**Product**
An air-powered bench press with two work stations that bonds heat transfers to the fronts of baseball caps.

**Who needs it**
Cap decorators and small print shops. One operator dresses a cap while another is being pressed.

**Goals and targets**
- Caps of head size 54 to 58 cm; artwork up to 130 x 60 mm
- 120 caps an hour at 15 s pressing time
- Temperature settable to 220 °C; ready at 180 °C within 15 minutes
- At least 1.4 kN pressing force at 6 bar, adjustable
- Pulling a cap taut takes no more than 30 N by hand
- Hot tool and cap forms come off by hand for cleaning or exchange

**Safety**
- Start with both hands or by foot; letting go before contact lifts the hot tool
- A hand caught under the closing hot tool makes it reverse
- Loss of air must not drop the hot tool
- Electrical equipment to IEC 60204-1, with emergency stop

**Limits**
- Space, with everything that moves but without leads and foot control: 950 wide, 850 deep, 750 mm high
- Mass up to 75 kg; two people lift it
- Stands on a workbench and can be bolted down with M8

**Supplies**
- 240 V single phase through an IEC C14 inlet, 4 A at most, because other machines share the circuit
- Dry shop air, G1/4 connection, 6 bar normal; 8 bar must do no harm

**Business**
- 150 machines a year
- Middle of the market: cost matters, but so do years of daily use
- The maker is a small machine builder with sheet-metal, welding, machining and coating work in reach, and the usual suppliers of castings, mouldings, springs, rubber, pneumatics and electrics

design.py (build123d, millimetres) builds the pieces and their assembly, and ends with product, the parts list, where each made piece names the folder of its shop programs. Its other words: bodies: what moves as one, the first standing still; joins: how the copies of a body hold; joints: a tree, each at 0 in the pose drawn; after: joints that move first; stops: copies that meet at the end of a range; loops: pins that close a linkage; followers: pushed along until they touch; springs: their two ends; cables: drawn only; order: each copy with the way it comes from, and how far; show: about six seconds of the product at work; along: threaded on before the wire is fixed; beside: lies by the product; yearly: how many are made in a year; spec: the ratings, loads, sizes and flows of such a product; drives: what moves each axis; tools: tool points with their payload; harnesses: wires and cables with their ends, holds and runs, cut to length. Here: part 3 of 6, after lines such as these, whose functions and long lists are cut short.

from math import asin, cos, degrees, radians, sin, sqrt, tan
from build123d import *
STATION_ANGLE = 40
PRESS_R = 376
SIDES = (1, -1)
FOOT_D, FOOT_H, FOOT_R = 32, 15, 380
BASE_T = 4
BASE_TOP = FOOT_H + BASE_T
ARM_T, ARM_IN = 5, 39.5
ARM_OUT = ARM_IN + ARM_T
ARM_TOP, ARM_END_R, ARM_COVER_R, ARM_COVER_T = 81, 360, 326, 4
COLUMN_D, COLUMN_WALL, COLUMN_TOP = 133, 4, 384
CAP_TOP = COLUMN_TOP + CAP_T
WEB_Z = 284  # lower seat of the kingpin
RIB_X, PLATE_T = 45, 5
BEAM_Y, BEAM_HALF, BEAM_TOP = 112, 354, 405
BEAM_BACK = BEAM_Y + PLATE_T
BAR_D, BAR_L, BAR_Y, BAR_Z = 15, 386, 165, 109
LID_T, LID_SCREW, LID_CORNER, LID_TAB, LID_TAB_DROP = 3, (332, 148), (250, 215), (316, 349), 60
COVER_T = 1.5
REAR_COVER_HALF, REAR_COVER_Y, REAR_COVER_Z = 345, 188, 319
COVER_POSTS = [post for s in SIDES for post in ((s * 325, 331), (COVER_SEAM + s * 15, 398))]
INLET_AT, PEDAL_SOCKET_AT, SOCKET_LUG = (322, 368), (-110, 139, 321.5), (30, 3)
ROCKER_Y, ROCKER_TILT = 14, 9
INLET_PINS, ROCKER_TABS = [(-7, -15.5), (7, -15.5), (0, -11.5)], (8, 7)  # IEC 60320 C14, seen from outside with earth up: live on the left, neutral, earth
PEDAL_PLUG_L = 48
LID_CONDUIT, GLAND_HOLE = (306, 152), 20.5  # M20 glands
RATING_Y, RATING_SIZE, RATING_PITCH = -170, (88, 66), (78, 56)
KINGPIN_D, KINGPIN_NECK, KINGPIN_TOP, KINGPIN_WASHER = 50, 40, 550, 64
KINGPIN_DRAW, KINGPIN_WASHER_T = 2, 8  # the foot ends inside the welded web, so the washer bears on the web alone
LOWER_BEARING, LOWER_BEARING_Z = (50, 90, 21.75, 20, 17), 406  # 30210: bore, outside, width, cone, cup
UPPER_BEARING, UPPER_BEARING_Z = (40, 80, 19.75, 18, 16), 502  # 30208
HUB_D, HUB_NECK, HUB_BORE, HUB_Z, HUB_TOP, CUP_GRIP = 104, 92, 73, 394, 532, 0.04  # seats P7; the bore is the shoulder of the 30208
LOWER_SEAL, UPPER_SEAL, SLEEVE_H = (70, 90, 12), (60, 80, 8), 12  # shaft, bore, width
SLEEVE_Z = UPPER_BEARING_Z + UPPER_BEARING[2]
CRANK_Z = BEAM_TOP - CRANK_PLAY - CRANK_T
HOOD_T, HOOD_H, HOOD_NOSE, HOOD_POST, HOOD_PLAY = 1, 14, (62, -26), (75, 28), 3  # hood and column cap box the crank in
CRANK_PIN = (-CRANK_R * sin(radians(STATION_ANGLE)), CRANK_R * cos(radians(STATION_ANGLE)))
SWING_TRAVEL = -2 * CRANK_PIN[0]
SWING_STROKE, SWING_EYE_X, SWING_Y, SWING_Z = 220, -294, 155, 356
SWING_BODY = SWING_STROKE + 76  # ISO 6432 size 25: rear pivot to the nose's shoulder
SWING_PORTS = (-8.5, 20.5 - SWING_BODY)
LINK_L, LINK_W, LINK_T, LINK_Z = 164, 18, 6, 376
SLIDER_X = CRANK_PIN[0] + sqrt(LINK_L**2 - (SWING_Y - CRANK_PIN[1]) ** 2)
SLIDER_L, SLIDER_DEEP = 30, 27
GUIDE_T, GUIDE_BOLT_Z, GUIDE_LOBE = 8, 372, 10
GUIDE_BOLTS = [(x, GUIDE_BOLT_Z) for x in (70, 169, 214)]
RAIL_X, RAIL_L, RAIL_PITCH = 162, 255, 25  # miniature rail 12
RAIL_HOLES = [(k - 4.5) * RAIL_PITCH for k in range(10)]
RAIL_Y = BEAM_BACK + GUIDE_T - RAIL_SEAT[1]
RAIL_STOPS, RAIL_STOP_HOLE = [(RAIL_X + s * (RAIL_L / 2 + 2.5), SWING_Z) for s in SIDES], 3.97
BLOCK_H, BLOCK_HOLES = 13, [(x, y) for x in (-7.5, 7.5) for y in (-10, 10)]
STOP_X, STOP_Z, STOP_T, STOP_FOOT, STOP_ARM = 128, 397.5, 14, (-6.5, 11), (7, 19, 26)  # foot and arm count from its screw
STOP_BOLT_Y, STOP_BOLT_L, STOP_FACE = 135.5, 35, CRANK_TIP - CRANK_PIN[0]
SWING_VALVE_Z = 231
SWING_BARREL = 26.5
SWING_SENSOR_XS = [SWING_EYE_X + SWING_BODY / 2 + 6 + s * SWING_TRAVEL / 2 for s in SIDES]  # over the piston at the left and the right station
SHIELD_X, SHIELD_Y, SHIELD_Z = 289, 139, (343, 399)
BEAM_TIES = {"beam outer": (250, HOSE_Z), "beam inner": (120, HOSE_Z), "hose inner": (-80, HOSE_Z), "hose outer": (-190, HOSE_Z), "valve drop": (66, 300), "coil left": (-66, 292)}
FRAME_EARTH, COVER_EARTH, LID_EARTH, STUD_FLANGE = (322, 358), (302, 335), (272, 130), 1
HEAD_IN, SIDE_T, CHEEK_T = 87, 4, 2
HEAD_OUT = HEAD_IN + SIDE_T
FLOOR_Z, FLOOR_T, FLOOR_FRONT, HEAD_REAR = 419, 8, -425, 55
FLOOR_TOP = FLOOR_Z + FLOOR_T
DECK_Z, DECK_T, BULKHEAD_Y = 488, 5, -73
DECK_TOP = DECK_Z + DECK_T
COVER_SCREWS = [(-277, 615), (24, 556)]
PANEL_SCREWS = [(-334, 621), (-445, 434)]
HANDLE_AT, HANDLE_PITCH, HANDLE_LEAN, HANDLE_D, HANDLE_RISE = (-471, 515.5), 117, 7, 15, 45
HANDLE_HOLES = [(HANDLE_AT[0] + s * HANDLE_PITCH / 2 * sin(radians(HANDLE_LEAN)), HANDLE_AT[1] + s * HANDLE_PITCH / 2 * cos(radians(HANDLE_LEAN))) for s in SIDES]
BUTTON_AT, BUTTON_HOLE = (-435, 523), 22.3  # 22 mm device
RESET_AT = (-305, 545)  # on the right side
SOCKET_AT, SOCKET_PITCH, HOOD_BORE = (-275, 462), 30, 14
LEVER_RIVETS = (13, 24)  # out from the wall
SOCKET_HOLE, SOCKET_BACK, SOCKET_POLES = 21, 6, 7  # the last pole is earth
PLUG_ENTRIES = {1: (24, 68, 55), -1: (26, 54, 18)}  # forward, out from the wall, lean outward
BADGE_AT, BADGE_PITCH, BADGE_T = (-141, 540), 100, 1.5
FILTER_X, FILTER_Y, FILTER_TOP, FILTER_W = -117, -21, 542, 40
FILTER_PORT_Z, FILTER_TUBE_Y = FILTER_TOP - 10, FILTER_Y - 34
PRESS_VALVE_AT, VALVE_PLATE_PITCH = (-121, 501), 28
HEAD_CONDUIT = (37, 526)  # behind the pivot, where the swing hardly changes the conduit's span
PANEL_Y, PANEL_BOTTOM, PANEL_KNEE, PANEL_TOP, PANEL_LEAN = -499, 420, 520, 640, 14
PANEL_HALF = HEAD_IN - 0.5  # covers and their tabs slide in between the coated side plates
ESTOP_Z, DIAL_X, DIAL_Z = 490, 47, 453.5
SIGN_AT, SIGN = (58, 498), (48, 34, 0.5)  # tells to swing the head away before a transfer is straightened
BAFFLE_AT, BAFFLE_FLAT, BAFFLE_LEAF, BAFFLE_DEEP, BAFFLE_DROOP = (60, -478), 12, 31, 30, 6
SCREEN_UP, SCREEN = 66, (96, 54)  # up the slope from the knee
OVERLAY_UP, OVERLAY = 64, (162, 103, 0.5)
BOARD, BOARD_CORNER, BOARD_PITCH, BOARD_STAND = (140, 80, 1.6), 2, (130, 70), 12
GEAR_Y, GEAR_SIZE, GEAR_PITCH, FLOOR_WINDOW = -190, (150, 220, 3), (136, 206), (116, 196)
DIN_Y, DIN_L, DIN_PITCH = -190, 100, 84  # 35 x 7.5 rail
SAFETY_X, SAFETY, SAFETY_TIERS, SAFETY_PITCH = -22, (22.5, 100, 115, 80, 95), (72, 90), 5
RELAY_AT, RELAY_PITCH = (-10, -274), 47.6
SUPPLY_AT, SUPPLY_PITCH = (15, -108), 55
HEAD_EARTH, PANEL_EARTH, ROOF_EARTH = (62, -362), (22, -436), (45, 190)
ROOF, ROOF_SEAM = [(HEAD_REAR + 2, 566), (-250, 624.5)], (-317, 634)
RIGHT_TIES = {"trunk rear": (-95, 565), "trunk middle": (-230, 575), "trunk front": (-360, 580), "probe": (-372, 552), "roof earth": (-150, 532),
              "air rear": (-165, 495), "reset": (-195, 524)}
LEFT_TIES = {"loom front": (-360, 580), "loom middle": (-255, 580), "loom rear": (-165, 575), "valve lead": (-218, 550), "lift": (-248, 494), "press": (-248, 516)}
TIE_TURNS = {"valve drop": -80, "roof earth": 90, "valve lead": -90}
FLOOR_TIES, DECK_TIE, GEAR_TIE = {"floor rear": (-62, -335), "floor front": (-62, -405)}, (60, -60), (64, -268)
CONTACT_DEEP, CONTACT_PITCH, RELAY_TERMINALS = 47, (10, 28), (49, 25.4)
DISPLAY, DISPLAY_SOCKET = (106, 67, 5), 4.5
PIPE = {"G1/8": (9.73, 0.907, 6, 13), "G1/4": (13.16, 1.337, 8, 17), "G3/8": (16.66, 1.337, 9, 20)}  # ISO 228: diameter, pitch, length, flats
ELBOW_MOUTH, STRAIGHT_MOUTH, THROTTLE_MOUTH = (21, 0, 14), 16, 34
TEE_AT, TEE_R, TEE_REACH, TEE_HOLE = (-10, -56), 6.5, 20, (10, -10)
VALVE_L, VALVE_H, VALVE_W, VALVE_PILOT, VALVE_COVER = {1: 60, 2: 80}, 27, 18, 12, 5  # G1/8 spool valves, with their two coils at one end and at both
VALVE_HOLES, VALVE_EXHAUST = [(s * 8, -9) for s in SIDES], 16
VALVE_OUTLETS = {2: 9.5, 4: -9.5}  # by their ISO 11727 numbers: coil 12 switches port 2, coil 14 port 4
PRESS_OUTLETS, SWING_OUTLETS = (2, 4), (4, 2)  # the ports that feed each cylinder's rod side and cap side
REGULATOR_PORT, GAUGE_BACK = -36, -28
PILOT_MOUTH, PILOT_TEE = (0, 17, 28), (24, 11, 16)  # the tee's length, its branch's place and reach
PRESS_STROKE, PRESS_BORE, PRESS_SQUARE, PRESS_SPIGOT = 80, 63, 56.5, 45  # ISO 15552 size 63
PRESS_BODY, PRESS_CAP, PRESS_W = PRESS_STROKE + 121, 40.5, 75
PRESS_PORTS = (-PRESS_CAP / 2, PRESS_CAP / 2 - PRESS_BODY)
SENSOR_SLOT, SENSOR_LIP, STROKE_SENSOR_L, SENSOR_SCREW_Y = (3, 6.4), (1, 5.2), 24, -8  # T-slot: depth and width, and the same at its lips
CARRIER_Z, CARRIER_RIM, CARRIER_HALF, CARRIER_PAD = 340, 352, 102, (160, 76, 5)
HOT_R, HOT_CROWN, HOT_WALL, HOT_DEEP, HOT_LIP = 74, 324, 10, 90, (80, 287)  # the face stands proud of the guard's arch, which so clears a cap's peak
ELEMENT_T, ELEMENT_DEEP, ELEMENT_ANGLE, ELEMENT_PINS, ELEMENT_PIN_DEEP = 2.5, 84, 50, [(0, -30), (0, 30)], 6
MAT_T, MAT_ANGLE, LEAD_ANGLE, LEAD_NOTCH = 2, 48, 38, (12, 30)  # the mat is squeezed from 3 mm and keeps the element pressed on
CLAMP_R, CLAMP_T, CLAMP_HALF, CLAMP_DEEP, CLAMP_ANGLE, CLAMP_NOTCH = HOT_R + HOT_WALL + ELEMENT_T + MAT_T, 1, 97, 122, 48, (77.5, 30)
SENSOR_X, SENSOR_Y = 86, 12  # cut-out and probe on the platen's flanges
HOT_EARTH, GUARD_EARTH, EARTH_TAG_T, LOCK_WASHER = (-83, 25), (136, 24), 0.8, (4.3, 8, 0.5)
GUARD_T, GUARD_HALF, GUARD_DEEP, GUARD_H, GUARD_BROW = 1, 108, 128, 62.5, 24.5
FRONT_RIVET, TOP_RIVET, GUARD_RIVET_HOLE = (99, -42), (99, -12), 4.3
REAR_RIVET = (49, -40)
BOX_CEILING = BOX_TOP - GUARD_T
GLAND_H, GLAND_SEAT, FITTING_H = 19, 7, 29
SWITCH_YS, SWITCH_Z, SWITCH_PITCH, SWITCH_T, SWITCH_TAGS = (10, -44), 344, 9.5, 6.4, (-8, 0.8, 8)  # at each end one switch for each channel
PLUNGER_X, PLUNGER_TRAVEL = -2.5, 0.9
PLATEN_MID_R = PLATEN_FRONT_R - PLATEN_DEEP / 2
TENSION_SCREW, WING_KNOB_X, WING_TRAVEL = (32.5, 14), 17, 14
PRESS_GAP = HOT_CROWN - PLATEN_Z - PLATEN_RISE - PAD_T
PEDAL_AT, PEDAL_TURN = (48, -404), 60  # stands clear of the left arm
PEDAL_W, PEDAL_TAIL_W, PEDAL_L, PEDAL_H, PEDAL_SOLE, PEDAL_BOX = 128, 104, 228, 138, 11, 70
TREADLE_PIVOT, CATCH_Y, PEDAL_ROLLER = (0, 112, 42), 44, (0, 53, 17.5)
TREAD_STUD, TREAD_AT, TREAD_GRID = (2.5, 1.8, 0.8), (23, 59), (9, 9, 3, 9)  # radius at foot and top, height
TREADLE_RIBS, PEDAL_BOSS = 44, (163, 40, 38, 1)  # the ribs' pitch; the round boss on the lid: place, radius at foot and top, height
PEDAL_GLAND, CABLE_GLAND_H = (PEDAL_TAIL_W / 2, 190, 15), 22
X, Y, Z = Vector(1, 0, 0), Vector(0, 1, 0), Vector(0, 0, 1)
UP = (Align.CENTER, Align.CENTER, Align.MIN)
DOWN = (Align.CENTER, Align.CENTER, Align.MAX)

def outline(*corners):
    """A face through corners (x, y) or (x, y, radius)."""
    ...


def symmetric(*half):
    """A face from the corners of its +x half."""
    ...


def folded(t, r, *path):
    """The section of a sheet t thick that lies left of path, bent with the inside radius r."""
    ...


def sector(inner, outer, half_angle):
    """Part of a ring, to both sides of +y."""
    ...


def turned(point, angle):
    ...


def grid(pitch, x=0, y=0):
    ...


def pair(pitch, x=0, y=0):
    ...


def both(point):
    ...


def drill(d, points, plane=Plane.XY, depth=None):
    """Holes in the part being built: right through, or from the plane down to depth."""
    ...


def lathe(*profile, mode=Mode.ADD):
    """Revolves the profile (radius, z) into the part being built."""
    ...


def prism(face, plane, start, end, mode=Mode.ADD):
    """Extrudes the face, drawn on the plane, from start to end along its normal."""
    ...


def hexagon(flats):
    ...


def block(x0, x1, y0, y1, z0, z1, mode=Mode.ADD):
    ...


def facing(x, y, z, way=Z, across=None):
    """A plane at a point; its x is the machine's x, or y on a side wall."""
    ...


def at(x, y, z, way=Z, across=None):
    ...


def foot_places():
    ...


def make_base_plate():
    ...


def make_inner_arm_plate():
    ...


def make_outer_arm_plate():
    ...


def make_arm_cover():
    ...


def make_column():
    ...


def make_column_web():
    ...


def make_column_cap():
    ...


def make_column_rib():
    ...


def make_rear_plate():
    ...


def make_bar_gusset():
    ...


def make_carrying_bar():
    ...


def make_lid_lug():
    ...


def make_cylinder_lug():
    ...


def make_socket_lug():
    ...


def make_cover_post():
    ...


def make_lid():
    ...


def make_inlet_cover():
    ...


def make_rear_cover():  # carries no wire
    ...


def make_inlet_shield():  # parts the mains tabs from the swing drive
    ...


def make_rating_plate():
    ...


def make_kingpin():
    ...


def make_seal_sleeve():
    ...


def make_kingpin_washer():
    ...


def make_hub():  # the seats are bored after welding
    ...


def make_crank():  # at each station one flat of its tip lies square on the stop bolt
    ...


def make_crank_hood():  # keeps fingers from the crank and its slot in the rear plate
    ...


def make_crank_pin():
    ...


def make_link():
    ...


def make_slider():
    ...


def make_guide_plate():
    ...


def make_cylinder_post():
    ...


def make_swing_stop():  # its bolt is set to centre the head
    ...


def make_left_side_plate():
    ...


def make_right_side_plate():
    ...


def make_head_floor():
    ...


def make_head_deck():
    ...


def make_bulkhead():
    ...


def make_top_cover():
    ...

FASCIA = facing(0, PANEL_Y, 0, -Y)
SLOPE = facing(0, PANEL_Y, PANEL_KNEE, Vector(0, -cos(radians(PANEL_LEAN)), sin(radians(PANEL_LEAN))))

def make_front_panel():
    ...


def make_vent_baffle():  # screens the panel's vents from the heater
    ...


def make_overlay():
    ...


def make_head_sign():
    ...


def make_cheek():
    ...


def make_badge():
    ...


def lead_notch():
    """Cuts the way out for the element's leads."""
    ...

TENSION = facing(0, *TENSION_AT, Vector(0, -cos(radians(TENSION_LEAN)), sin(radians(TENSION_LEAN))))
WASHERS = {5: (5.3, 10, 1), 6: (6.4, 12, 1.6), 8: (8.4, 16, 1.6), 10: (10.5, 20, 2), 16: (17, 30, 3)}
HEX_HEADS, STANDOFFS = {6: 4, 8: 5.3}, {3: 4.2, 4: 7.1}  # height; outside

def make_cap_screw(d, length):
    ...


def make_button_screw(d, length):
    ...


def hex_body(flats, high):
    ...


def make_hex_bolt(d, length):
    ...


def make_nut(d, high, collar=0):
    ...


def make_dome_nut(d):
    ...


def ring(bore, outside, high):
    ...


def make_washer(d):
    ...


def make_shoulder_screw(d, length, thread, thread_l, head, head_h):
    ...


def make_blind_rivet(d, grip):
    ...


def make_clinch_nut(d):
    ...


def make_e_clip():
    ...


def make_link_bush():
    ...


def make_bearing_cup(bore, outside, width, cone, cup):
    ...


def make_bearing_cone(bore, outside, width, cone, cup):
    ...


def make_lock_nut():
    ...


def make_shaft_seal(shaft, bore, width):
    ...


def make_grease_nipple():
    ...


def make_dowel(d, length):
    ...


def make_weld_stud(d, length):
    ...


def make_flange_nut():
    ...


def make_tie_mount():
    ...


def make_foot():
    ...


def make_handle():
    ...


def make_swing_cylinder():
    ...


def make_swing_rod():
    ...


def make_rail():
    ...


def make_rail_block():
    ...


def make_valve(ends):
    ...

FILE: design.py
def make_filter_drain():
    with BuildPart() as drain:
        lathe((0, -71), (10, -71), (10, -96), (4, -97), (4, -104), (5, -104), (5, -112), (0, -112))
        drill(1.5, [turned((5.2, 0), 45 * k + 22.5) for k in range(8)], Plane.XY.offset(-106), 6)  # fluted drain cock
    return drain.part


def make_elbow(size):
    thread, _, length, flats = PIPE[size]
    reach, _, high = ELBOW_MOUTH
    with BuildPart() as elbow:
        hex_body(flats, 5)
        lathe((0, -length), (thread / 2, -length), (thread / 2, 1), (6.4, 5), (6.4, high + 6.4, 5), (0, high + 6.4))
        with Locations(at(0, 0, high, X)):
            Cylinder(6.2, reach, align=UP)
        drill(4, [(0, 0)], facing(reach, 0, high, X), reach)
        drill(5, [(0, 0)], Plane.XY.offset(high + 3), high + 3 + length)
    return elbow.part


def make_throttle():
    with BuildPart() as throttle:
        add(make_elbow("G3/8"))
        lathe((0, 18), (5, 18), (5, 23), (2, 23), (2, 26), (5, 26), (5, 30), (0, 30))
    return throttle.part


def make_blocking_valve():
    with BuildPart() as valve:
        add(make_elbow("G3/8"))
        lathe((0, 18), (6.4, 18), (9, 21), (9, 34), (2, 34), (2, 36), (5, 36), (5, 39), (0, 39))
        with Locations(at(*PILOT_MOUTH, Y)):
            Cylinder(4.6, 12, align=DOWN)
        drill(2.5, [(0, 0)], facing(*PILOT_MOUTH, Y), PILOT_MOUTH[1])
        with Locations(at(0, -8, PILOT_MOUTH[2], -Y)):
            Cylinder(2.5, 6, align=UP)  # bleed button
    return valve.part


def make_pilot_tee():
    length, branch, reach = PILOT_TEE
    with BuildPart() as tee:
        lathe((0, -12), (2.01, -12), (2.01, 0), (4, 0), (6, 4), (6, length), (0, length))
        with Locations(at(0, reach, branch, Y)):
            Cylinder(4.6, reach, align=DOWN)
        drill(3, [(0, 0)])
        drill(2.5, [(0, 0)], facing(0, reach, branch, Y), reach)
    return tee.part


def make_stroke_sensor():
    with BuildPart() as sensor:
        for top, wide in ((-SENSOR_LIP[0], SENSOR_SLOT[1] - 0.2), (1.5, SENSOR_LIP[1] - 0.2)):
            block(-wide / 2, wide / 2, -STROKE_SENSOR_L / 2, STROKE_SENSOR_L / 2, 0.2 - SENSOR_SLOT[0], top)
        drill(2.5, [(0, SENSOR_SCREW_Y)])
    return sensor.part


def make_hose_grommet():
    with BuildPart() as grommet:
        lathe((3.5, -1.5), (7, -1.5, 1), (7, 0), (5, 0), (5, SIDE_T), (7, SIDE_T), (7, SIDE_T + 1.5, 1), (3.5, SIDE_T + 1.5))
    return grommet.part


def make_swing_regulator():
    with BuildPart() as regulator:
        add(make_elbow("G1/8"))
        lathe((0, 18), (6.4, 18), (7.5, 21), (7.5, 40), (3, 40), (3, 41), (5.5, 41), (5.5, 44), (3, 44), (3, 48), (5.5, 48), (5.5, 54), (0, 54))  # spring housing, lock nut and setting screw
    return regulator.part


def make_swing_sensor():
    with BuildPart() as sensor:
        block(-12, 12, SWING_BARREL / 2, SWING_BARREL / 2 + 6, -3, 3)
    return sensor.part


def make_sensor_band():
    r = SWING_BARREL / 2
    with BuildPart() as band:
        Cylinder(r + 0.4, 8, rotation=(0, 90, 0))
        block(-4, 4, r - 1, r + 7.5, -4.5, 4.5)
        drill(SWING_BARREL, [(0, 0)], Plane.YZ)
        add(make_swing_sensor(), mode=Mode.SUBTRACT)
    return band.part


def make_gauge_elbow():
    thread, _, length, flats = PIPE["G1/8"]
    with BuildPart() as elbow:
        add(make_elbow("G1/8"))
        Cylinder(flats / 2, length, align=DOWN)
        Cylinder(thread / 2, length, align=DOWN, mode=Mode.SUBTRACT)
    return elbow.part


def make_straight_fitting():
    thread, _, length, flats = PIPE["G1/8"]
    with BuildPart() as fitting:
        hex_body(flats, 7)
        lathe((0, -length), (thread / 2, -length), (thread / 2, 1), (6, 7), (6, STRAIGHT_MOUTH), (0, STRAIGHT_MOUTH))
        drill(4, [(0, 0)])
    return fitting.part


def make_swing_throttle():
    with BuildPart() as throttle:
        add(make_straight_fitting())
        Cylinder(6, THROTTLE_MOUTH, align=UP)
        for out, d, length in ((0, 9, 12), (12, 4, 4), (16, 8, 4)):  # boss, needle and knob
            with Locations(at(0, -out, THROTTLE_MOUTH / 2, -Y)):
                Cylinder(d / 2, length, align=UP)
        drill(4, [(0, 0)])
    return throttle.part


def make_silencer():
    thread, _, length, flats = PIPE["G1/8"]
    with BuildPart() as silencer:
        hex_body(flats, 4)
        lathe((0, -length), (thread / 2, -length), (thread / 2, 7, 2), (0, 7))
    return silencer.part


def make_tee():
    with BuildPart() as tee:
        block(-7, 14, -14, 7, 0, 2 * TEE_R)
        for way in (X, -X, -Y):
            with Locations(at(*(way * TEE_REACH + Z * TEE_R), way)):
                Cylinder(6, TEE_REACH - TEE_R, align=DOWN)
        drill(4, [(0, TEE_R)], Plane.YZ)
        drill(3.8, [(0, 0)], facing(0, -TEE_REACH, TEE_R, -Y), TEE_REACH)
        drill(3.2, [TEE_HOLE])
    return tee.part


def make_air_nipple():
    with BuildPart() as nipple:
        hex_body(17, 6)
        lathe((0, -9), (6.58, -9), (6.58, 0), (6, 6), (6, 12), (4.7, 13), (4.7, 15), (6, 16), (6, 18), (5, 19), (5, 26), (0, 26))
        drill(7.2, [(0, 0)])
    return nipple.part


def make_regulator():
    with BuildPart() as body:
        block(-20, 20, -20, 20, -COVER_T - 45, -COVER_T)
        chamfer(body.edges().filter_by(Axis.Z), 4)
        lathe((0, -COVER_T), (14, -COVER_T), (14, 12), (8, 12), (8, 30), (0, 30))
        for way in (Y, -X):
            drill(9.73, [(0, 0)], facing(20 * way.X, 20 * way.Y, REGULATOR_PORT, way), 8)  # G1/8
        drill(9.73, [(0, 0)], facing(0, 0, -COVER_T - 45, -Z), 8)
    return body.part


def ring_nut(bore, outside, high):
    with BuildPart() as nut:
        add(ring(bore, outside, high))
        drill(3, [turned((outside / 2 + 0.5, 0), 30 * k + 15) for k in range(12)])
    return nut.part


def make_regulator_knob():
    with BuildPart() as knob:
        lathe((8.05, 12.1), (14, 12.1), (12.5, 37, 2), (0, 37), (0, 30.05), (8.05, 30.05))
        drill(3, [turned((14, 0), 30 * k + 15) for k in range(12)], Plane.XY.offset(37), 19)
        for r in (5, 8):
            lathe((r, 36.6), (r + 0.6, 36.6), (r + 0.6, 37), (r, 37), mode=Mode.SUBTRACT)
    return knob.part


def make_gauge_case():
    with BuildPart() as case:
        lathe((0, GAUGE_BACK), (4.86, GAUGE_BACK), (4.86, -19), (20, -19), (20, 0), (22, 0), (22, 5, 2.5), (18, 5), (18, -1), (0, -1))
    return case.part


def make_gauge_dial():
    with BuildPart() as dial:
        Cylinder(18, 1, align=DOWN)
        with PolarLocations(15, 11, -45, 297):
            Box(3, 0.6, 0.6, mode=Mode.SUBTRACT)
        with PolarLocations(14.5, 10, -31.5, 270):
            Box(2, 0.4, 0.6, mode=Mode.SUBTRACT)
        with PolarLocations(10, 1, 238):
            Cylinder(1, 2, align=UP)  # the needle's rest
        drill(2, [(0, 0)])
    return dial.part


def make_gauge_needle():
    with BuildPart() as needle:
        lathe((0, -1), (1, -1), (1, 0), (2, 0), (2, 2), (0, 2))
        prism(outline(*[turned(p, 148) for p in ((-7, -1.5), (14, -0.3), (14, 0.3), (-7, 1.5))]), Plane.XY, 1, 1.6)
    return needle.part


def make_gauge_window():
    with BuildPart() as window:
        lathe((0, 3), (18, 3), (18, 4), (0, 4))
    return window.part


# Electrical parts


def make_stop_body():
    with BuildPart() as body:
        lathe((0, -19), (11, -19), (11, 0), (14.5, 0), (14.5, 4), (11, 4), (11, 20), (0, 20))
    return body.part


def make_stop_head():
    with BuildPart() as head:
        lathe((11.1, 9), (16.5, 9), (17, 20), (19, 28, 10), (19, 40, 5), (0, 42), (0, 25), (11.1, 25))
    return head.part


def make_contact_blocks():
    with BuildPart() as blocks:
        block(-15, 15, -15, 15, -25, -19)
        for s in SIDES:
            block(s * 0.2, s * 10, -19, 19, -CONTACT_DEEP, -25)
        drill(6, grid(CONTACT_PITCH), facing(0, 0, -CONTACT_DEEP, -Z), 3)  # terminal screws
    return blocks.part


def make_button_bezel():
    with BuildPart() as bezel:
        lathe((0, -19), (11, -19), (11, 0), (14.75, 0), (14.75, 11, 2.5), (11.4, 11), (11.4, 1), (0, 1))
    return bezel.part


def make_button_cap():
    with BuildPart() as cap:
        lathe((0, 5), (11.3, 5), (11.3, 11.5, 0.8), (0, 11.5))
    return cap.part


def make_display():
    with BuildPart() as display:
        Box(SCREEN[0] + 2, SCREEN[1] + 2, COVER_T, align=UP)
        Box(*DISPLAY, align=DOWN)
        with Locations(at(0, -DISPLAY[1] / 2, -DISPLAY_SOCKET, -Y)):
            Box(12, 6.4, 7.6, align=DOWN)
            Box(10, 4.7, 4.8, align=DOWN, mode=Mode.SUBTRACT)  # JST PH 4
    return display.part


def make_heater_socket():
    with BuildPart() as socket:
        extrude(symmetric((14, -20, 6), (14, 20, 6)), 3)
        extrude(symmetric((12, -12, 3), (12, 12, 3)), 12)
        drill(3.4, [(0, s * SOCKET_PITCH / 2) for s in SIDES])
        Cylinder(SOCKET_HOLE / 2 - 0.5, SOCKET_BACK, align=DOWN)  # the insert's terminals
        prism(symmetric((12.7, 8), (12, 11)), Plane.YZ, 4, 10)  # catches of the locking lever
    return socket.part


def plug_entry(s):
    """The face of the hood on that side (1 right, -1 left) that takes the gland."""
    reach, rise, lean = PLUG_ENTRIES[s]
    return facing(-reach, 0, rise, Vector(-cos(radians(lean)), 0, sin(radians(lean))), Y)


def plug_hood(s, *back):
    entry = plug_entry(s)
    lips = [entry.from_local_coords((0, y)) for y in (-12.5, 12.5)]
    with BuildPart() as plug:
        prism(outline((13.5, 12), *back, *[(p.X, p.Z) for p in lips], (-13.5, 40, 4), (-13.5, 12)), Plane.XZ, -12, 12)
        prism(symmetric((15.5, -14, 3), (15.5, 14, 3)), Plane.XY, 12, 16)
        for side in SIDES:
            prism(outline(*[(side * y, z) for y, z in ((12, 32), (15, 32), (15, 5), (12.8, 5), (12.1, 7.9), (12.8, 7.9), (12.8, 12), (12, 12))]), Plane.YZ, 4, 10)  # locking lever
            with Locations(*[at(7, side * 15, z, Y * side) for z in LEVER_RIVETS]):
                Cone(2.5, 1.6, 1.5, align=UP)  # heads of its pivot and of the peg that it hooks over
        drill(20, [(0, 0)], entry, HOOD_BORE)  # M20 x 1.5
    return plug.part


def make_heater_plug():
    return plug_hood(-1, (13.5, 58, 20))


def make_sensor_plug():
    return plug_hood(1, (13.5, 42, 20))


def make_conduit_gland():
    with BuildPart() as gland:
        hex_body(23, 5)
        lathe((0, -8), (10, -8), (10, 5), (11, 5), (11, 9), (12, 9), (12, 13), (11, 13), (11, 16), (12, 16), (12, GLAND_H), (0, GLAND_H))
        drill(8, [(0, 0)])
        drill(18, [(0, 0)], Plane.XY.offset(GLAND_H), GLAND_H - GLAND_SEAT)
    return gland.part


def make_conduit_fitting():
    with BuildPart() as fitting:
        hex_body(24, 5)
        lathe((0, -10), (10, -10), (10, 5), (11.5, 5), (11.5, 24), (13, 24), (13, FITTING_H), (0, FITTING_H))
        drill(15, [(0, 0)])
        drill(19.2, [(0, 0)], Plane.XY.offset(FITTING_H), FITTING_H - GLAND_SEAT)
    return fitting.part


def make_din_rail():
    with BuildPart() as rail:
        prism(folded(1, 0.5, (-17.5, 6.5), (-13.5, 6.5), (-13.5, 0), (13.5, 0), (13.5, 6.5), (17.5, 6.5)), Plane.YZ, -DIN_L / 2, DIN_L / 2)
        drill(4.5, pair(DIN_PITCH))
    return rail.part


def rail_device(width, high, deep, nose, shoulder, tiers=(), poles=1):
    with BuildPart() as device:
        Box(width, high, shoulder + 5.5, align=UP)
        Box(width, nose, deep + 5.5, align=UP)
        Box(width, 32, 5.5, align=UP, mode=Mode.SUBTRACT)
        block(-width, width, -17.6, 17.6, 4.3, 5.5, Mode.SUBTRACT)
        for face in [facing(0, s * high / 2, z, Y * s) for s in SIDES for z in tiers]:
            drill(3.6, [(SAFETY_PITCH * (k - (poles - 1) / 2), 0) for k in range(poles)], face, 9)
    return device.part


def make_solid_state_relay():
    with BuildPart() as relay:
        Box(60, 45, 23, align=UP)
        for s in SIDES:
            block(s * 19, s * 30, -5, 5, 3, 23, Mode.SUBTRACT)
        with Locations(*[(x, y, 23) for x, y in grid(RELAY_TERMINALS)]):
            Box(12, 11, 16, mode=Mode.SUBTRACT)  # terminals
        drill(4.5, pair(RELAY_PITCH))
    return relay.part


def make_power_supply():
    with BuildPart() as supply:
        Box(78, 51, 28, align=UP)
        block(25, 39, -25.5, 25.5, 16, 28, Mode.SUBTRACT)  # terminal step
        drill(3, pair(SUPPLY_PITCH), facing(0, 0, 0, -Z), 4)
    return supply.part


def make_mains_inlet():
    with BuildPart() as inlet:
        extrude(symmetric((15.5, -25.75, 2), (15.5, 25.75, 2)), 3)
        prism(symmetric((13.55, -23.55, 2.3), (13.55, 23.55, 2.3)), Plane.XY, -24, 0)
        prism(symmetric((12.3, -21.8), (12.3, -10.2), (7.3, -5.2)), Plane.XY, -13.5, 3, Mode.SUBTRACT)  # IEC 60320 C14
        with Locations(*[(*p, -14) for p in INLET_PINS]):
            Box(2, 4, 15.5, align=UP)
        with Locations(*[(*p, -24) for p in INLET_PINS + grid(ROCKER_TABS, 0, ROCKER_Y)]):
            Box(0.8, 4.8, 16)  # tabs
        with Locations((0, ROCKER_Y, 3)):
            Box(19.2, 13, 18, mode=Mode.SUBTRACT)
        for s in SIDES:
            prism(outline((s * 13.25, -1.6), (s * 14.75, -1.6), (s * 13.25, -8.5)), Plane.XZ, -4, 4)  # snaps
        with BuildSketch(Plane.XY.offset(3)):
            with Locations((0, 0.3)):
                Rectangle(24, 8)  # fuse drawer
                Rectangle(23, 7, mode=Mode.SUBTRACT)
            with Locations((0, -2.7)):
                Rectangle(7, 2)
        extrude(amount=-1.5, mode=Mode.SUBTRACT)
    return inlet.part


def make_mains_rocker():
    with BuildPart() as rocker:
        prism(outline((-8.8, 3.2), (0, 1.8), (8.8, 3.2), (8.2, -3), (-8.2, -3)), Plane.XZ, -6.3, 6.3)
    return rocker.part


def make_pedal_socket():
    with BuildPart() as socket:
        lathe((0, -12), (6, -12), (6, 0), (8.5, 0), (8.5, 3), (7.5, 3), (7.5, 11), (6, 11), (6, 3), (4, 3), (4, 10), (0, 10))
    return socket.part


def make_pedal_plug():
    with BuildPart() as plug:
        lathe((4.1, 4), (6, 4), (6, 11), (7.5, 11), (7.5, 19), (6, 19), (6, 34), (4, PEDAL_PLUG_L), (0, PEDAL_PLUG_L), (0, 11), (4.1, 11))
    return plug.part


def make_cable_gland():
    with BuildPart() as gland:
        extrude(hexagon(15), 3.5)
        lathe((0, -8), (6, -8), (6, 5.5), (8.3, 5.5), (8.3, CABLE_GLAND_H, 4), (0, CABLE_GLAND_H))
        drill(5, [(0, 0)])
    return gland.part


def make_element():
    with BuildPart() as element:
        prism(sector(HOT_R + HOT_WALL, HOT_R + HOT_WALL + ELEMENT_T, ELEMENT_ANGLE), Plane.XZ, -ELEMENT_DEEP / 2, ELEMENT_DEEP / 2)
        drill(3.2, ELEMENT_PINS)
    return element.part


def make_heater_mat():
    with BuildPart() as mat:
        prism(sector(CLAMP_R - MAT_T, CLAMP_R, MAT_ANGLE), Plane.XZ, -ELEMENT_DEEP / 2, ELEMENT_DEEP / 2)
        lead_notch()
        drill(3, ELEMENT_PINS)
    return mat.part


def make_cut_out():
    with BuildPart() as switch:
        with BuildSketch():
            SlotOverall(32, 8, rotation=90)
        extrude(amount=0.6)
        Cylinder(8, 13, align=UP)
        with Locations(*[(x, 0, 13) for x, _ in pair(10)]):
            Box(0.8, 6.3, 9, align=UP)
        drill(3.4, [(0, s * SENSOR_Y) for s in SIDES])
    return switch.part


def make_probe():
    with BuildPart() as probe:
        block(-4, 4, -22, 4, 0, 5)
        drill(3.4, [(0, 0)])
    return probe.part


def make_guard_switch():
    with BuildPart() as switch:
        block(-9.9, 9.9, -2.9, 7.3, 0, SWITCH_T)
        for x in SWITCH_TAGS:
            block(x - 0.25, x + 0.25, -9.3, -2.9, 1.6, 4.8)
        drill(2.35, pair(SWITCH_PITCH))
        drill(2.1, [(0, 0)], facing(PLUNGER_X, 7.3, SWITCH_T / 2, Y), 2.2)
    return switch.part


def make_guard_plunger():  # held in by the guard
    with BuildPart() as plunger:
        lathe((0, -2.8), (1, -2.8), (1, 0, 0.4), (0, 0))
    return plunger.part


# Pedal


def pedal_plan(inset=0, front=0):
    return symmetric((PEDAL_W / 2 - inset, front), (PEDAL_W / 2 - inset, 65, 30), (PEDAL_TAIL_W / 2 - inset, 120, 30), (PEDAL_TAIL_W / 2 - inset, PEDAL_L - inset, 8))


def make_pedal_base():
    with BuildPart() as base:
        prism(pedal_plan(), Plane.XY, 3, PEDAL_BOX)
        block(-PEDAL_W, PEDAL_W, 0, 120, PEDAL_SOLE, PEDAL_BOX, Mode.SUBTRACT)
        with Locations(*both((42, 15)), *both((36, PEDAL_L - 32))):
            Cylinder(13, 3, align=UP)
        for s in SIDES:
            block(s * 38.2, s * 44, 104, 120, PEDAL_SOLE, 52)  # treadle bearings
            drill(22, [(0, 0)], facing(s * PEDAL_TAIL_W / 2, 163, 50, X * s), 1.5)  # cable knock-outs
        drill(6.1, [TREADLE_PIVOT[1:]], Plane.YZ)
        drill(12, [(0, 0)], facing(*PEDAL_GLAND, X), 10)  # M12 x 1.5
    return base.part


def make_pedal_hood():
    half, wall = PEDAL_W / 2, 3.5
    with BuildPart() as room:
        prism(symmetric((half - wall, 0), (half - wall, PEDAL_H - wall, 24)), Plane.XZ, -120, 30)
        prism(outline((-30, 0), (120, 0), (120, PEDAL_BOX), (106, PEDAL_BOX + 6), (66, PEDAL_H - 2, 20), (-30, PEDAL_H - 2)), Plane.YZ, -half, half, Mode.INTERSECT)
        prism(pedal_plan(wall + 0.1, -30), Plane.XY, 0, PEDAL_H, Mode.INTERSECT)
    with BuildPart() as hood:
        prism(symmetric((half + 0.1, PEDAL_SOLE), (half + 0.1, PEDAL_H, 27)), Plane.XZ, -PEDAL_L, 30)
        prism(outline((0, PEDAL_SOLE), (120, PEDAL_SOLE), (120, PEDAL_BOX), (PEDAL_L + 1, PEDAL_BOX), (PEDAL_L + 1, PEDAL_BOX + 12, 8), (110, PEDAL_BOX + 12, 6), (70, PEDAL_H + 1, 24), (-22, PEDAL_H + 1), (-22, 75, 30)), Plane.YZ, -PEDAL_W, PEDAL_W, Mode.INTERSECT)
        prism(pedal_plan(0, -30), Plane.XY, 0, PEDAL_H, Mode.INTERSECT)
        add(room.part, mode=Mode.SUBTRACT)
        prism(symmetric((35, -20, 3), (35, 56, 3)), Plane.XY, PEDAL_H - 1, PEDAL_H + 0.8)  # raised panel
        with Locations((0, PEDAL_BOSS[0], PEDAL_BOX + 12)):
            Cone(*PEDAL_BOSS[1:], align=UP)
    return hood.part


def make_pedal_treadle():
    _, y, z = TREADLE_PIVOT
    with BuildPart() as treadle:
        prism(symmetric((38, 15, 8), (38, y + 5)), Plane.XY, z - 1, z + 5)
        for x, _ in pair(TREADLE_RIBS):
            prism(outline((15, z - 1), (20, z - 4), (y - 12, z - 4), (y - 7, z - 1)), Plane.YZ, x - 3, x + 3)
        with Locations(*[(*p, z + 5) for p in both(TREAD_AT)]):
            with GridLocations(*TREAD_GRID):
                Cone(*TREAD_STUD, align=UP)
        with Locations(at(*TREADLE_PIVOT, X)):
            Cylinder(3, 86)
    return treadle.part


def make_pedal_catch():
    y, z = CATCH_Y, TREADLE_PIVOT[2]
    with BuildPart() as catch:
        prism(outline((y + 6, z + 5), (y + 14, z + 5), (y + 8, z + 26, 40), (y + 10, z + 45), (y + 4, z + 45), (y, z + 26, 40)), Plane.YZ, -10, 10)
    return catch.part


def make_pedal_buffer():
    with BuildPart() as buffer:
        prism(outline((CATCH_Y + 6, PEDAL_SOLE), (CATCH_Y + 24, PEDAL_SOLE), (CATCH_Y + 24, 31, 3), (CATCH_Y + 6, 31, 3)), Plane.YZ, -10, 10)
        with Locations(at(*PEDAL_ROLLER, X)):
            Box(14, 13, 8.4, mode=Mode.SUBTRACT)
        drill(3, [PEDAL_ROLLER[1:]], Plane.YZ)
    return buffer.part


def make_pedal_roller():
    with BuildPart() as roller:
        Cylinder(5.5, 8)
        Cylinder(1.5, 20)
    return roller.part


STATIONS = [Rot(0, 0, s * STATION_ANGLE) for s in SIDES]  # right, left
HEAD = STATIONS[0]
RAM = HEAD * Pos(0, -PRESS_R, 0)
GEAR_TOP = FLOOR_TOP + GEAR_SIZE[2]
LEGEND_T = 0.8
GAUGE, REGULATOR = (HEAD * FASCIA.location * Pos(x, DIAL_Z) for x in (-DIAL_X, DIAL_X))
PRESS_CYLINDER, SWING_CYLINDER = RAM * at(0, 0, FLOOR_TOP, -Z, -X), at(SWING_EYE_X + SWING_BODY, SWING_Y, SWING_Z, X, Z)
PRESS_VALVE, SWING_VALVE = HEAD * at(PLATE_T - HEAD_IN, *PRESS_VALVE_AT, X, -Y), at(0, BEAM_BACK, SWING_VALVE_Z, Y, -X)


def socket_place(s):
    return HEAD * at(s * HEAD_OUT, *SOCKET_AT, X * s, Y)

def valve_port(valve, x, s, turn=0):
    return valve * at(x, s * VALVE_H / 2, VALVE_W / 2, Y * s) * Rot(0, 0, turn)


PLUG_GLANDS = [Plane(socket_place(s) * plug_entry(s).location) for s in SIDES]
FITTINGS = {
    "Filter elbow": [HEAD * at(FILTER_X, FILTER_Y - FILTER_W / 2, FILTER_PORT_Z, -Y)],
    "Gauge elbow": [GAUGE * at(0, 0, GAUGE_BACK, -Z)],
    "Swing regulator": [valve_port(SWING_VALVE, 0, -1, 135)],
    "Elbow": [REGULATOR * at(0, 20, REGULATOR_PORT, Y) * Rot(0, 0, 90), valve_port(PRESS_VALVE, 0, -1), *[valve_port(PRESS_VALVE, VALVE_OUTLETS[n], 1, -45) for n in PRESS_OUTLETS],
              *[SWING_CYLINDER * at(0, 15, z, Y) * Rot(0, 0, turn) for z, turn in zip(SWING_PORTS, (190, 235))]],
    "Straight fitting": [REGULATOR * at(0, 0, -COVER_T - 45, -Z), REGULATOR * at(-20, 0, REGULATOR_PORT, -X)],
    "Swing throttle": [valve_port(SWING_VALVE, VALVE_OUTLETS[n], 1) for n in SWING_OUTLETS],
    **{name: [PRESS_CYLINDER * at(0, PRESS_W / 2, z, Y) * Rot(0, 0, turn)] for name, z, turn in zip(("Blocking valve", "Throttle"), PRESS_PORTS, (40, -60))},
    "Silencer": [valve_port(valve, s * VALVE_EXHAUST, -1, 30) for valve in (PRESS_VALVE, SWING_VALVE) for s in SIDES],
}
PILOT = Plane(FITTINGS["Throttle"][0] * at(*ELBOW_MOUTH, X, Z))
STOP_BUTTON, START_BUTTONS = HEAD * FASCIA.location * Pos(0, ESTOP_Z, LEGEND_T), [HEAD * at(s * HEAD_OUT, *BUTTON_AT, X * s) for s in SIDES]
RESET_BUTTON = HEAD * at(HEAD_OUT, *RESET_AT, X)
SCREEN_PLACE = HEAD * SLOPE.location * Pos(0, SCREEN_UP, -COVER_T)
STROKE_SENSORS = [RAM * at(1.5 - PRESS_W / 2, 0, FLOOR_TOP + (PRESS_BODY + PRESS_STROKE) / 2 - drop, -X) for drop in (0, PRESS_GAP)]  # beside the piston, up and on the pad
GUARD_SWITCHES = [RAM * at(s * CARRIER_HALF, y, SWITCH_Z, X * s) for s in SIDES for y in SWITCH_YS]
GUARD_PLUNGERS = [place * at(PLUNGER_X, CARRIER_RIM - SWITCH_Z, SWITCH_T / 2, Y) for place in GUARD_SWITCHES]
PEDAL_PLACE, PEDAL_SOCKET = Pos(*PEDAL_AT) * Rot(0, 0, PEDAL_TURN), at(*PEDAL_SOCKET_AT, -Z)
TIE_MOUNTS = {  # what it sticks to, place
    **{name: ("Rear plate-1", at(x, BEAM_BACK, z, Y, -X)) for name, (x, z) in BEAM_TIES.items()},
    **{name: ("Right side plate-1", HEAD * at(HEAD_IN, *p, -X)) for name, p in RIGHT_TIES.items()},
    **{name: ("Left side plate-1", HEAD * at(-HEAD_IN, *p, X)) for name, p in LEFT_TIES.items()},
    **{name: ("Head floor-1", HEAD * at(*p, FLOOR_TOP, Z, -Y)) for name, p in FLOOR_TIES.items()},
    "deck": ("Head deck-1", HEAD * at(*DECK_TIE, DECK_TOP, Z, -Y)),
    "gear plate": ("Gear plate-1", HEAD * at(*GEAR_TIE, GEAR_TOP, Z, -Y)),
}
TIE_PLACES = {name: place * Rot(0, 0, TIE_TURNS.get(name, 0)) for name, (_, place) in TIE_MOUNTS.items()}
EARTH_STUDS = [  # what it is welded to, place, ring terminals
    ("Rear plate-1", at(FRAME_EARTH[0], BEAM_BACK, FRAME_EARTH[1], Y), 3),
    ("Inlet cover-1", at(COVER_EARTH[0], REAR_COVER_Y - COVER_T, COVER_EARTH[1], -Y), 2),
    ("Head floor-1", HEAD * Pos(*HEAD_EARTH, FLOOR_TOP), 2),
    ("Front panel-1", HEAD * Pos(*PANEL_EARTH, PANEL_BOTTOM + COVER_T), 1),
    ("Top cover-1", HEAD * at(0, *ROOF[0], X.cross(Vector(0, *ROOF[1]) - Vector(0, *ROOF[0])).normalized()) * Pos(*ROOF_EARTH, COVER_T), 1),
    ("Right guard box-1", RAM * at(*GUARD_EARTH, BOX_CEILING, -Z), 1),
    ("Lid-1", at(*LID_EARTH, BEAM_TOP, -Z), 1),
]

if __name__ == "__main__":
    slope, tension = HEAD * SLOPE.location, [st * TENSION.location for st in STATIONS]
    flanks = [(st, s) for st in STATIONS for s in SIDES]
    platens = [st * Pos(0, -PLATEN_MID_R, 0) for st in STATIONS]
    wings = [t * Rot(0, 0, a) for t in tension for a in (0, 180)]
    wing_clamps = [w * Pos(WING_KNOB_X, 0) for w in wings]
    sockets = [socket_place(s) for s in SIDES]
    guard_rivets = [*[at(x, -GUARD_DEEP / 2, z, -Y) for x, z in both(FRONT_RIVET)], *[at(*p, 0) for p in both(TOP_RIVET)], *[at(s * (GUARD_HALF + GUARD_T), *REAR_RIVET, X * s) for s in SIDES]]
    air_filter = HEAD * Pos(FILTER_X, FILTER_Y, FILTER_TOP)
    lower_bearing, upper_bearing = at(0, 0, LOWER_BEARING_Z + LOWER_BEARING[2], -Z), at(0, 0, UPPER_BEARING_Z)
    inlet = at(INLET_AT[0], REAR_COVER_Y, INLET_AT[1], Y, -X)
    m3_screw, m4_screw, m5_screw = make_cap_screw(3, 8), make_button_screw(4, 8), make_button_screw(5, 8)
    m8_washer, gland, gland_nut = make_washer(8), make_conduit_gland(), make_nut(20, 4)

    assembly = Compound(children=[
        Pos(0, 0, FOOT_H) * make_base_plate(),  # Base plate-1
        Pos(0, 0, BASE_TOP) * make_column(),  # Column-1
        Pos(0, 0, WEB_Z) * make_column_web(),  # Column web-1
        Pos(0, 0, COLUMN_TOP) * make_column_cap(),  # Column cap-1
        *[st * at(x, 0, 0, X) * make_inner_arm_plate() for st, x in zip(STATIONS, (-ARM_OUT, ARM_IN))],  # Inner arm plate
        *[st * at(x, 0, 0, X) * make_outer_arm_plate() for st, x in zip(STATIONS, (ARM_IN, -ARM_OUT))],  # Outer arm plate
        *[st * Pos(0, 0, ARM_TOP) * make_arm_cover() for st in STATIONS],  # Arm cover
        *[at(x, 0, 0, X) * make_column_rib() for x in (RIB_X, -RIB_X - PLATE_T)],  # Column rib
        at(0, BEAM_BACK, 0, -Y) * make_rear_plate(),  # Rear plate-1
        *[at(x, 0, 0, X) * make_bar_gusset() for x in (RIB_X, -RIB_X - PLATE_T)],  # Bar gusset
        at(0, BAR_Y, BAR_Z, X) * make_carrying_bar(),  # Carrying bar-1
        *[Pos(*p, BEAM_TOP - PLATE_T) * make_lid_lug() for p in both(LID_SCREW)],  # Lid lug
        Pos(SWING_EYE_X, SWING_Y, SWING_Z - 8 - PLATE_T) * make_cylinder_lug(),  # Cylinder lug-1
        Pos(*PEDAL_SOCKET_AT) * make_socket_lug(),  # Socket lug-1
        *[at(x, BEAM_BACK, z, Y) * make_cover_post() for x, z in COVER_POSTS],  # Cover post
        *[Pos(*p, FOOT_H) * make_foot() for p in foot_places()],  # Foot
        *[Pos(*p, BASE_TOP) * m8_washer for p in foot_places()],  # Foot washer
        *[Pos(*p, BASE_TOP + WASHERS[8][2]) * make_dome_nut(8) for p in foot_places()],  # Foot nut
        Pos(0, RATING_Y, BASE_TOP) * make_rating_plate(),  # Rating plate-1
        *[Pos(*p, BASE_TOP + 1) * make_blind_rivet(3.2, BASE_T + 1) for p in grid(RATING_PITCH, 0, RATING_Y)],  # Rating rivet

        Pos(0, 0, CAP_TOP) * make_kingpin(),  # Kingpin-1
        at(0, 0, WEB_Z, -Z) * make_kingpin_washer(),  # Kingpin washer-1
        at(0, 0, WEB_Z - KINGPIN_WASHER_T, -Z) * make_cap_screw(12, 30),  # Kingpin screw-1
        lower_bearing * make_bearing_cone(*LOWER_BEARING),  # Lower bearing cone-1
        lower_bearing * make_bearing_cup(*LOWER_BEARING),  # Lower bearing cup-1
        upper_bearing * make_bearing_cone(*UPPER_BEARING),  # Upper bearing cone-1
        upper_bearing * make_bearing_cup(*UPPER_BEARING),  # Upper bearing cup-1
        Pos(0, 0, CAP_TOP) * ring(*LOWER_SEAL),  # Lower seal-1
        at(0, 0, HUB_TOP, -Z) * make_shaft_seal(*UPPER_SEAL),  # Upper seal-1
        Pos(0, 0, SLEEVE_Z) * make_seal_sleeve(),  # Seal sleeve-1
        Pos(0, 0, SLEEVE_Z + SLEEVE_H) * make_lock_nut(),  # Pivot lock nut-1
        Pos(0, 0, KINGPIN_TOP) * make_grease_nipple(),  # Grease nipple-1

        at(0, BEAM_BACK + GUIDE_T, 0, -Y) * make_guide_plate(),  # Guide plate-1
        *[at(x, BEAM_Y, z, -Y) * m8_washer for x, z in GUIDE_BOLTS],  # Guide plate washer
        *[at(x, BEAM_Y - WASHERS[8][2], z, -Y) * make_hex_bolt(8, 16) for x, z in GUIDE_BOLTS],  # Guide plate bolt
        at(RAIL_X, RAIL_Y, SWING_Z, Y) * make_rail(),  # Rail-1
        *[at(RAIL_X + x, RAIL_Y + 3.5, SWING_Z, Y) * m3_screw for x in RAIL_HOLES],  # Rail screw
        at(SLIDER_X, RAIL_Y, SWING_Z, Y) * make_rail_block(),  # Rail block-1
        *[at(x, RAIL_Y + BLOCK_H, z, -Y) * make_dowel(4, 20) for x, z in RAIL_STOPS],  # Rail stop pin
        Pos(SLIDER_X, SWING_Y, SWING_Z) * make_slider(),  # Slider-1
        *[at(SLIDER_X + x, RAIL_Y + BLOCK_H + SLIDER_DEEP, SWING_Z + z, Y) * make_cap_screw(3, 30) for x, z in BLOCK_HOLES],  # Slider screw
        SWING_CYLINDER * make_swing_cylinder(),  # Swing cylinder-1
        SWING_CYLINDER * Pos(0, 0, (SWING_STROKE - SWING_TRAVEL) / 2) * make_swing_rod(),  # Swing rod-1
        at(SLIDER_X - SLIDER_L / 2, SWING_Y, SWING_Z, -X) * make_nut(10, 5),  # Swing rod nut-1
        Pos(SWING_EYE_X, SWING_Y, BEAM_TOP) * make_cylinder_post(),  # Cylinder post-1
        Pos(SWING_EYE_X, SWING_Y, BEAM_TOP + LID_T) * make_washer(10),  # Post washer-1
        Pos(SWING_EYE_X, SWING_Y, BEAM_TOP + LID_T + WASHERS[10][2]) * make_dome_nut(10),  # Post nut-1
        at(*CRANK_PIN, LINK_Z, Z, Vector(SLIDER_X, SWING_Y) - Vector(*CRANK_PIN)) * make_link(),  # Link-1
        *[p * make_link_bush() for p in (at(*CRANK_PIN, LINK_Z + LINK_T), at(SLIDER_X, SWING_Y, LINK_Z, -Z))],  # Link bush
        Pos(SLIDER_X, SWING_Y, LINK_Z - 1) * make_shoulder_screw(8, 10, 6, 11, 13, 5.5),  # Link screw-1
        Pos(*CRANK_PIN, CRANK_Z) * make_crank_pin(),  # Crank pin-1
        Pos(*CRANK_PIN, LINK_Z - 1.42) * Rot(0, 0, -90) * make_e_clip(),  # Crank pin clip-1
        *[at(s * STOP_X, BEAM_BACK, STOP_Z, Z * s, X * s) * make_swing_stop() for s in SIDES],  # Swing stop
        *[at(x, BEAM_Y, z, -Y) * make_cap_screw(8, 16) for x, z in both((STOP_X, STOP_Z))],  # Swing stop screw
        *[at(s * (STOP_FACE + HEX_HEADS[6]), STOP_BOLT_Y, STOP_Z, X * -s) * make_hex_bolt(6, STOP_BOLT_L) for s in SIDES],  # Stop bolt
        *[at(s * (STOP_X + STOP_ARM[1]), STOP_BOLT_Y, STOP_Z, X * s) * make_nut(6, 3) for s in SIDES],  # Stop bolt nut
        Pos(0, 0, CAP_TOP) * make_crank_hood(),  # Crank hood-1
        *[at(*p, CAP_TOP + HOOD_H, -Z) * ring(4, STANDOFFS[4], HOOD_H) for p in both(HOOD_POST)],  # Hood standoff
        *[at(*p, COLUMN_TOP, -Z) * make_cap_screw(4, 16) for p in both(HOOD_POST)],  # Hood screw
        SWING_VALVE * make_valve(2),  # Swing valve-1
        *[SWING_VALVE * Pos(*p, VALVE_W) * make_cap_screw(3, 22) for p in VALVE_HOLES],  # Swing valve screw
        FITTINGS["Swing regulator"][0] * make_swing_regulator(),  # Swing regulator-1
        *[p * make_swing_throttle() for p in FITTINGS["Swing throttle"]],  # Swing throttle
        *[Pos(x, SWING_Y, SWING_Z) * make_swing_sensor() for x in SWING_SENSOR_XS],  # Swing sensor
        *[Pos(x, SWING_Y, SWING_Z) * make_sensor_band() for x in SWING_SENSOR_XS],  # Sensor band
        *[place * make_tie_mount() for place in TIE_PLACES.values()],  # Tie mount
        *[place * make_weld_stud(4, 12) for _, place, _ in EARTH_STUDS],  # Earth stud
        *[place * Pos(0, 0, STUD_FLANGE + rings * EARTH_TAG_T) * make_flange_nut() for _, place, rings in EARTH_STUDS],  # Earth nut
        Pos(0, 0, BEAM_TOP) * make_lid(),  # Lid-1
        *[Pos(*p, BEAM_TOP + LID_T) * m5_screw for p in both(LID_SCREW)],  # Lid screw
        Pos(0, REAR_COVER_Y, REAR_COVER_Z) * make_rear_cover(),  # Rear cover-1
        Pos(0, REAR_COVER_Y, REAR_COVER_Z) * make_inlet_cover(),  # Inlet cover-1
        Pos(SHIELD_X, REAR_COVER_Y - COVER_T, SHIELD_Z[0]) * make_inlet_shield(),  # Inlet shield-1
        *[at(x, REAR_COVER_Y, z, Y) * m5_screw for x, z in COVER_POSTS],  # Rear cover screw
        inlet * make_mains_inlet(),  # Mains inlet-1
        inlet * Pos(0, ROCKER_Y, 2) * Rot(0, -ROCKER_TILT, 0) * make_mains_rocker(),  # Mains rocker-1
        PEDAL_SOCKET * make_pedal_socket(),  # Pedal socket-1
        PEDAL_SOCKET * make_pedal_plug(),  # Pedal plug-1
        PEDAL_SOCKET * at(0, 0, -SOCKET_LUG[1], -Z) * make_nut(12, 3),  # Pedal socket nut-1
        *[p * make_conduit_fitting() for p in (Pos(*LID_CONDUIT, BEAM_TOP + LID_T), HEAD * at(HEAD_OUT, *HEAD_CONDUIT, X))],  # Conduit fitting
        *[p * gland_nut for p in (at(*LID_CONDUIT, BEAM_TOP, -Z), HEAD * at(HEAD_IN, *HEAD_CONDUIT, -X))],  # Fitting nut

        HEAD * Pos(0, 0, FLOOR_Z) * make_head_floor(),  # Head floor-1
        HEAD * Pos(0, 0, HUB_Z) * make_hub(),  # Hub-1
        HEAD * Pos(0, 0, CRANK_Z) * make_crank(),  # Crank-1
        HEAD * Pos(0, 0, DECK_Z) * make_head_deck(),  # Head deck-1
        HEAD * at(0, BULKHEAD_Y, FLOOR_TOP, -Y) * make_bulkhead(),  # Bulkhead-1
        HEAD * at(HEAD_IN, 0, 0, X) * make_right_side_plate(),  # Right side plate-1
        HEAD * at(-HEAD_OUT, 0, 0, X) * make_left_side_plate(),  # Left side plate-1
        *[HEAD * at(x, 0, 0, X) * make_cheek() for x in (HEAD_OUT, -HEAD_OUT - CHEEK_T)],  # Cheek
        *[HEAD * Pos(s * (HEAD_OUT + CHEEK_T), *HANDLE_AT) * Rot(-HANDLE_LEAN, 0, 0) * at(0, 0, 0, X * s) * make_handle() for s in SIDES],  # Handle
        *[HEAD * at(s * HEAD_IN, *p, X * -s) * make_button_screw(6, 16) for s in SIDES for p in HANDLE_HOLES],  # Handle screw
        HEAD * at(-HEAD_OUT, *BADGE_AT, -X) * make_badge(),  # Badge-1
        *[HEAD * at(-HEAD_OUT - BADGE_T, *p, -X) * make_blind_rivet(3.2, BADGE_T + SIDE_T) for p in pair(BADGE_PITCH, *BADGE_AT)],  # Badge rivet
        HEAD * make_top_cover(),  # Top cover-1
        *[HEAD * at(s * (PANEL_HALF - COVER_T), *p, X * -s) * make_clinch_nut(5) for s in SIDES for p in COVER_SCREWS],  # Cover clinch nut
        *[HEAD * at(s * HEAD_OUT, *p, X * s) * m5_screw for s in SIDES for p in COVER_SCREWS],  # Cover screw
        HEAD * make_front_panel(),  # Front panel-1
        HEAD * Pos(*BAFFLE_AT, PANEL_BOTTOM) * make_vent_baffle(),  # Vent baffle-1
        *[HEAD * at(s * (PANEL_HALF - COVER_T), *p, X * -s) * make_clinch_nut(5) for s in SIDES for p in PANEL_SCREWS],  # Panel clinch nut
        *[HEAD * at(s * (HEAD_OUT + CHEEK_T), *PANEL_SCREWS[0], X * s) * make_button_screw(5, 10) for s in SIDES],  # Upper panel screw
        *[HEAD * at(s * HEAD_OUT, *PANEL_SCREWS[1], X * s) * m5_screw for s in SIDES],  # Lower panel screw
        slope * Pos(0, OVERLAY_UP) * make_overlay(),  # Overlay-1
        HEAD * FASCIA.location * Pos(*SIGN_AT) * make_head_sign(),  # Head sign-1
        SCREEN_PLACE * make_display(),  # Touch screen-1
        *[slope * at(*p, 0, -Z) * ring(3, STANDOFFS[3], BOARD_STAND) for p in grid(BOARD_PITCH, 0, SCREEN_UP)],  # Board standoff
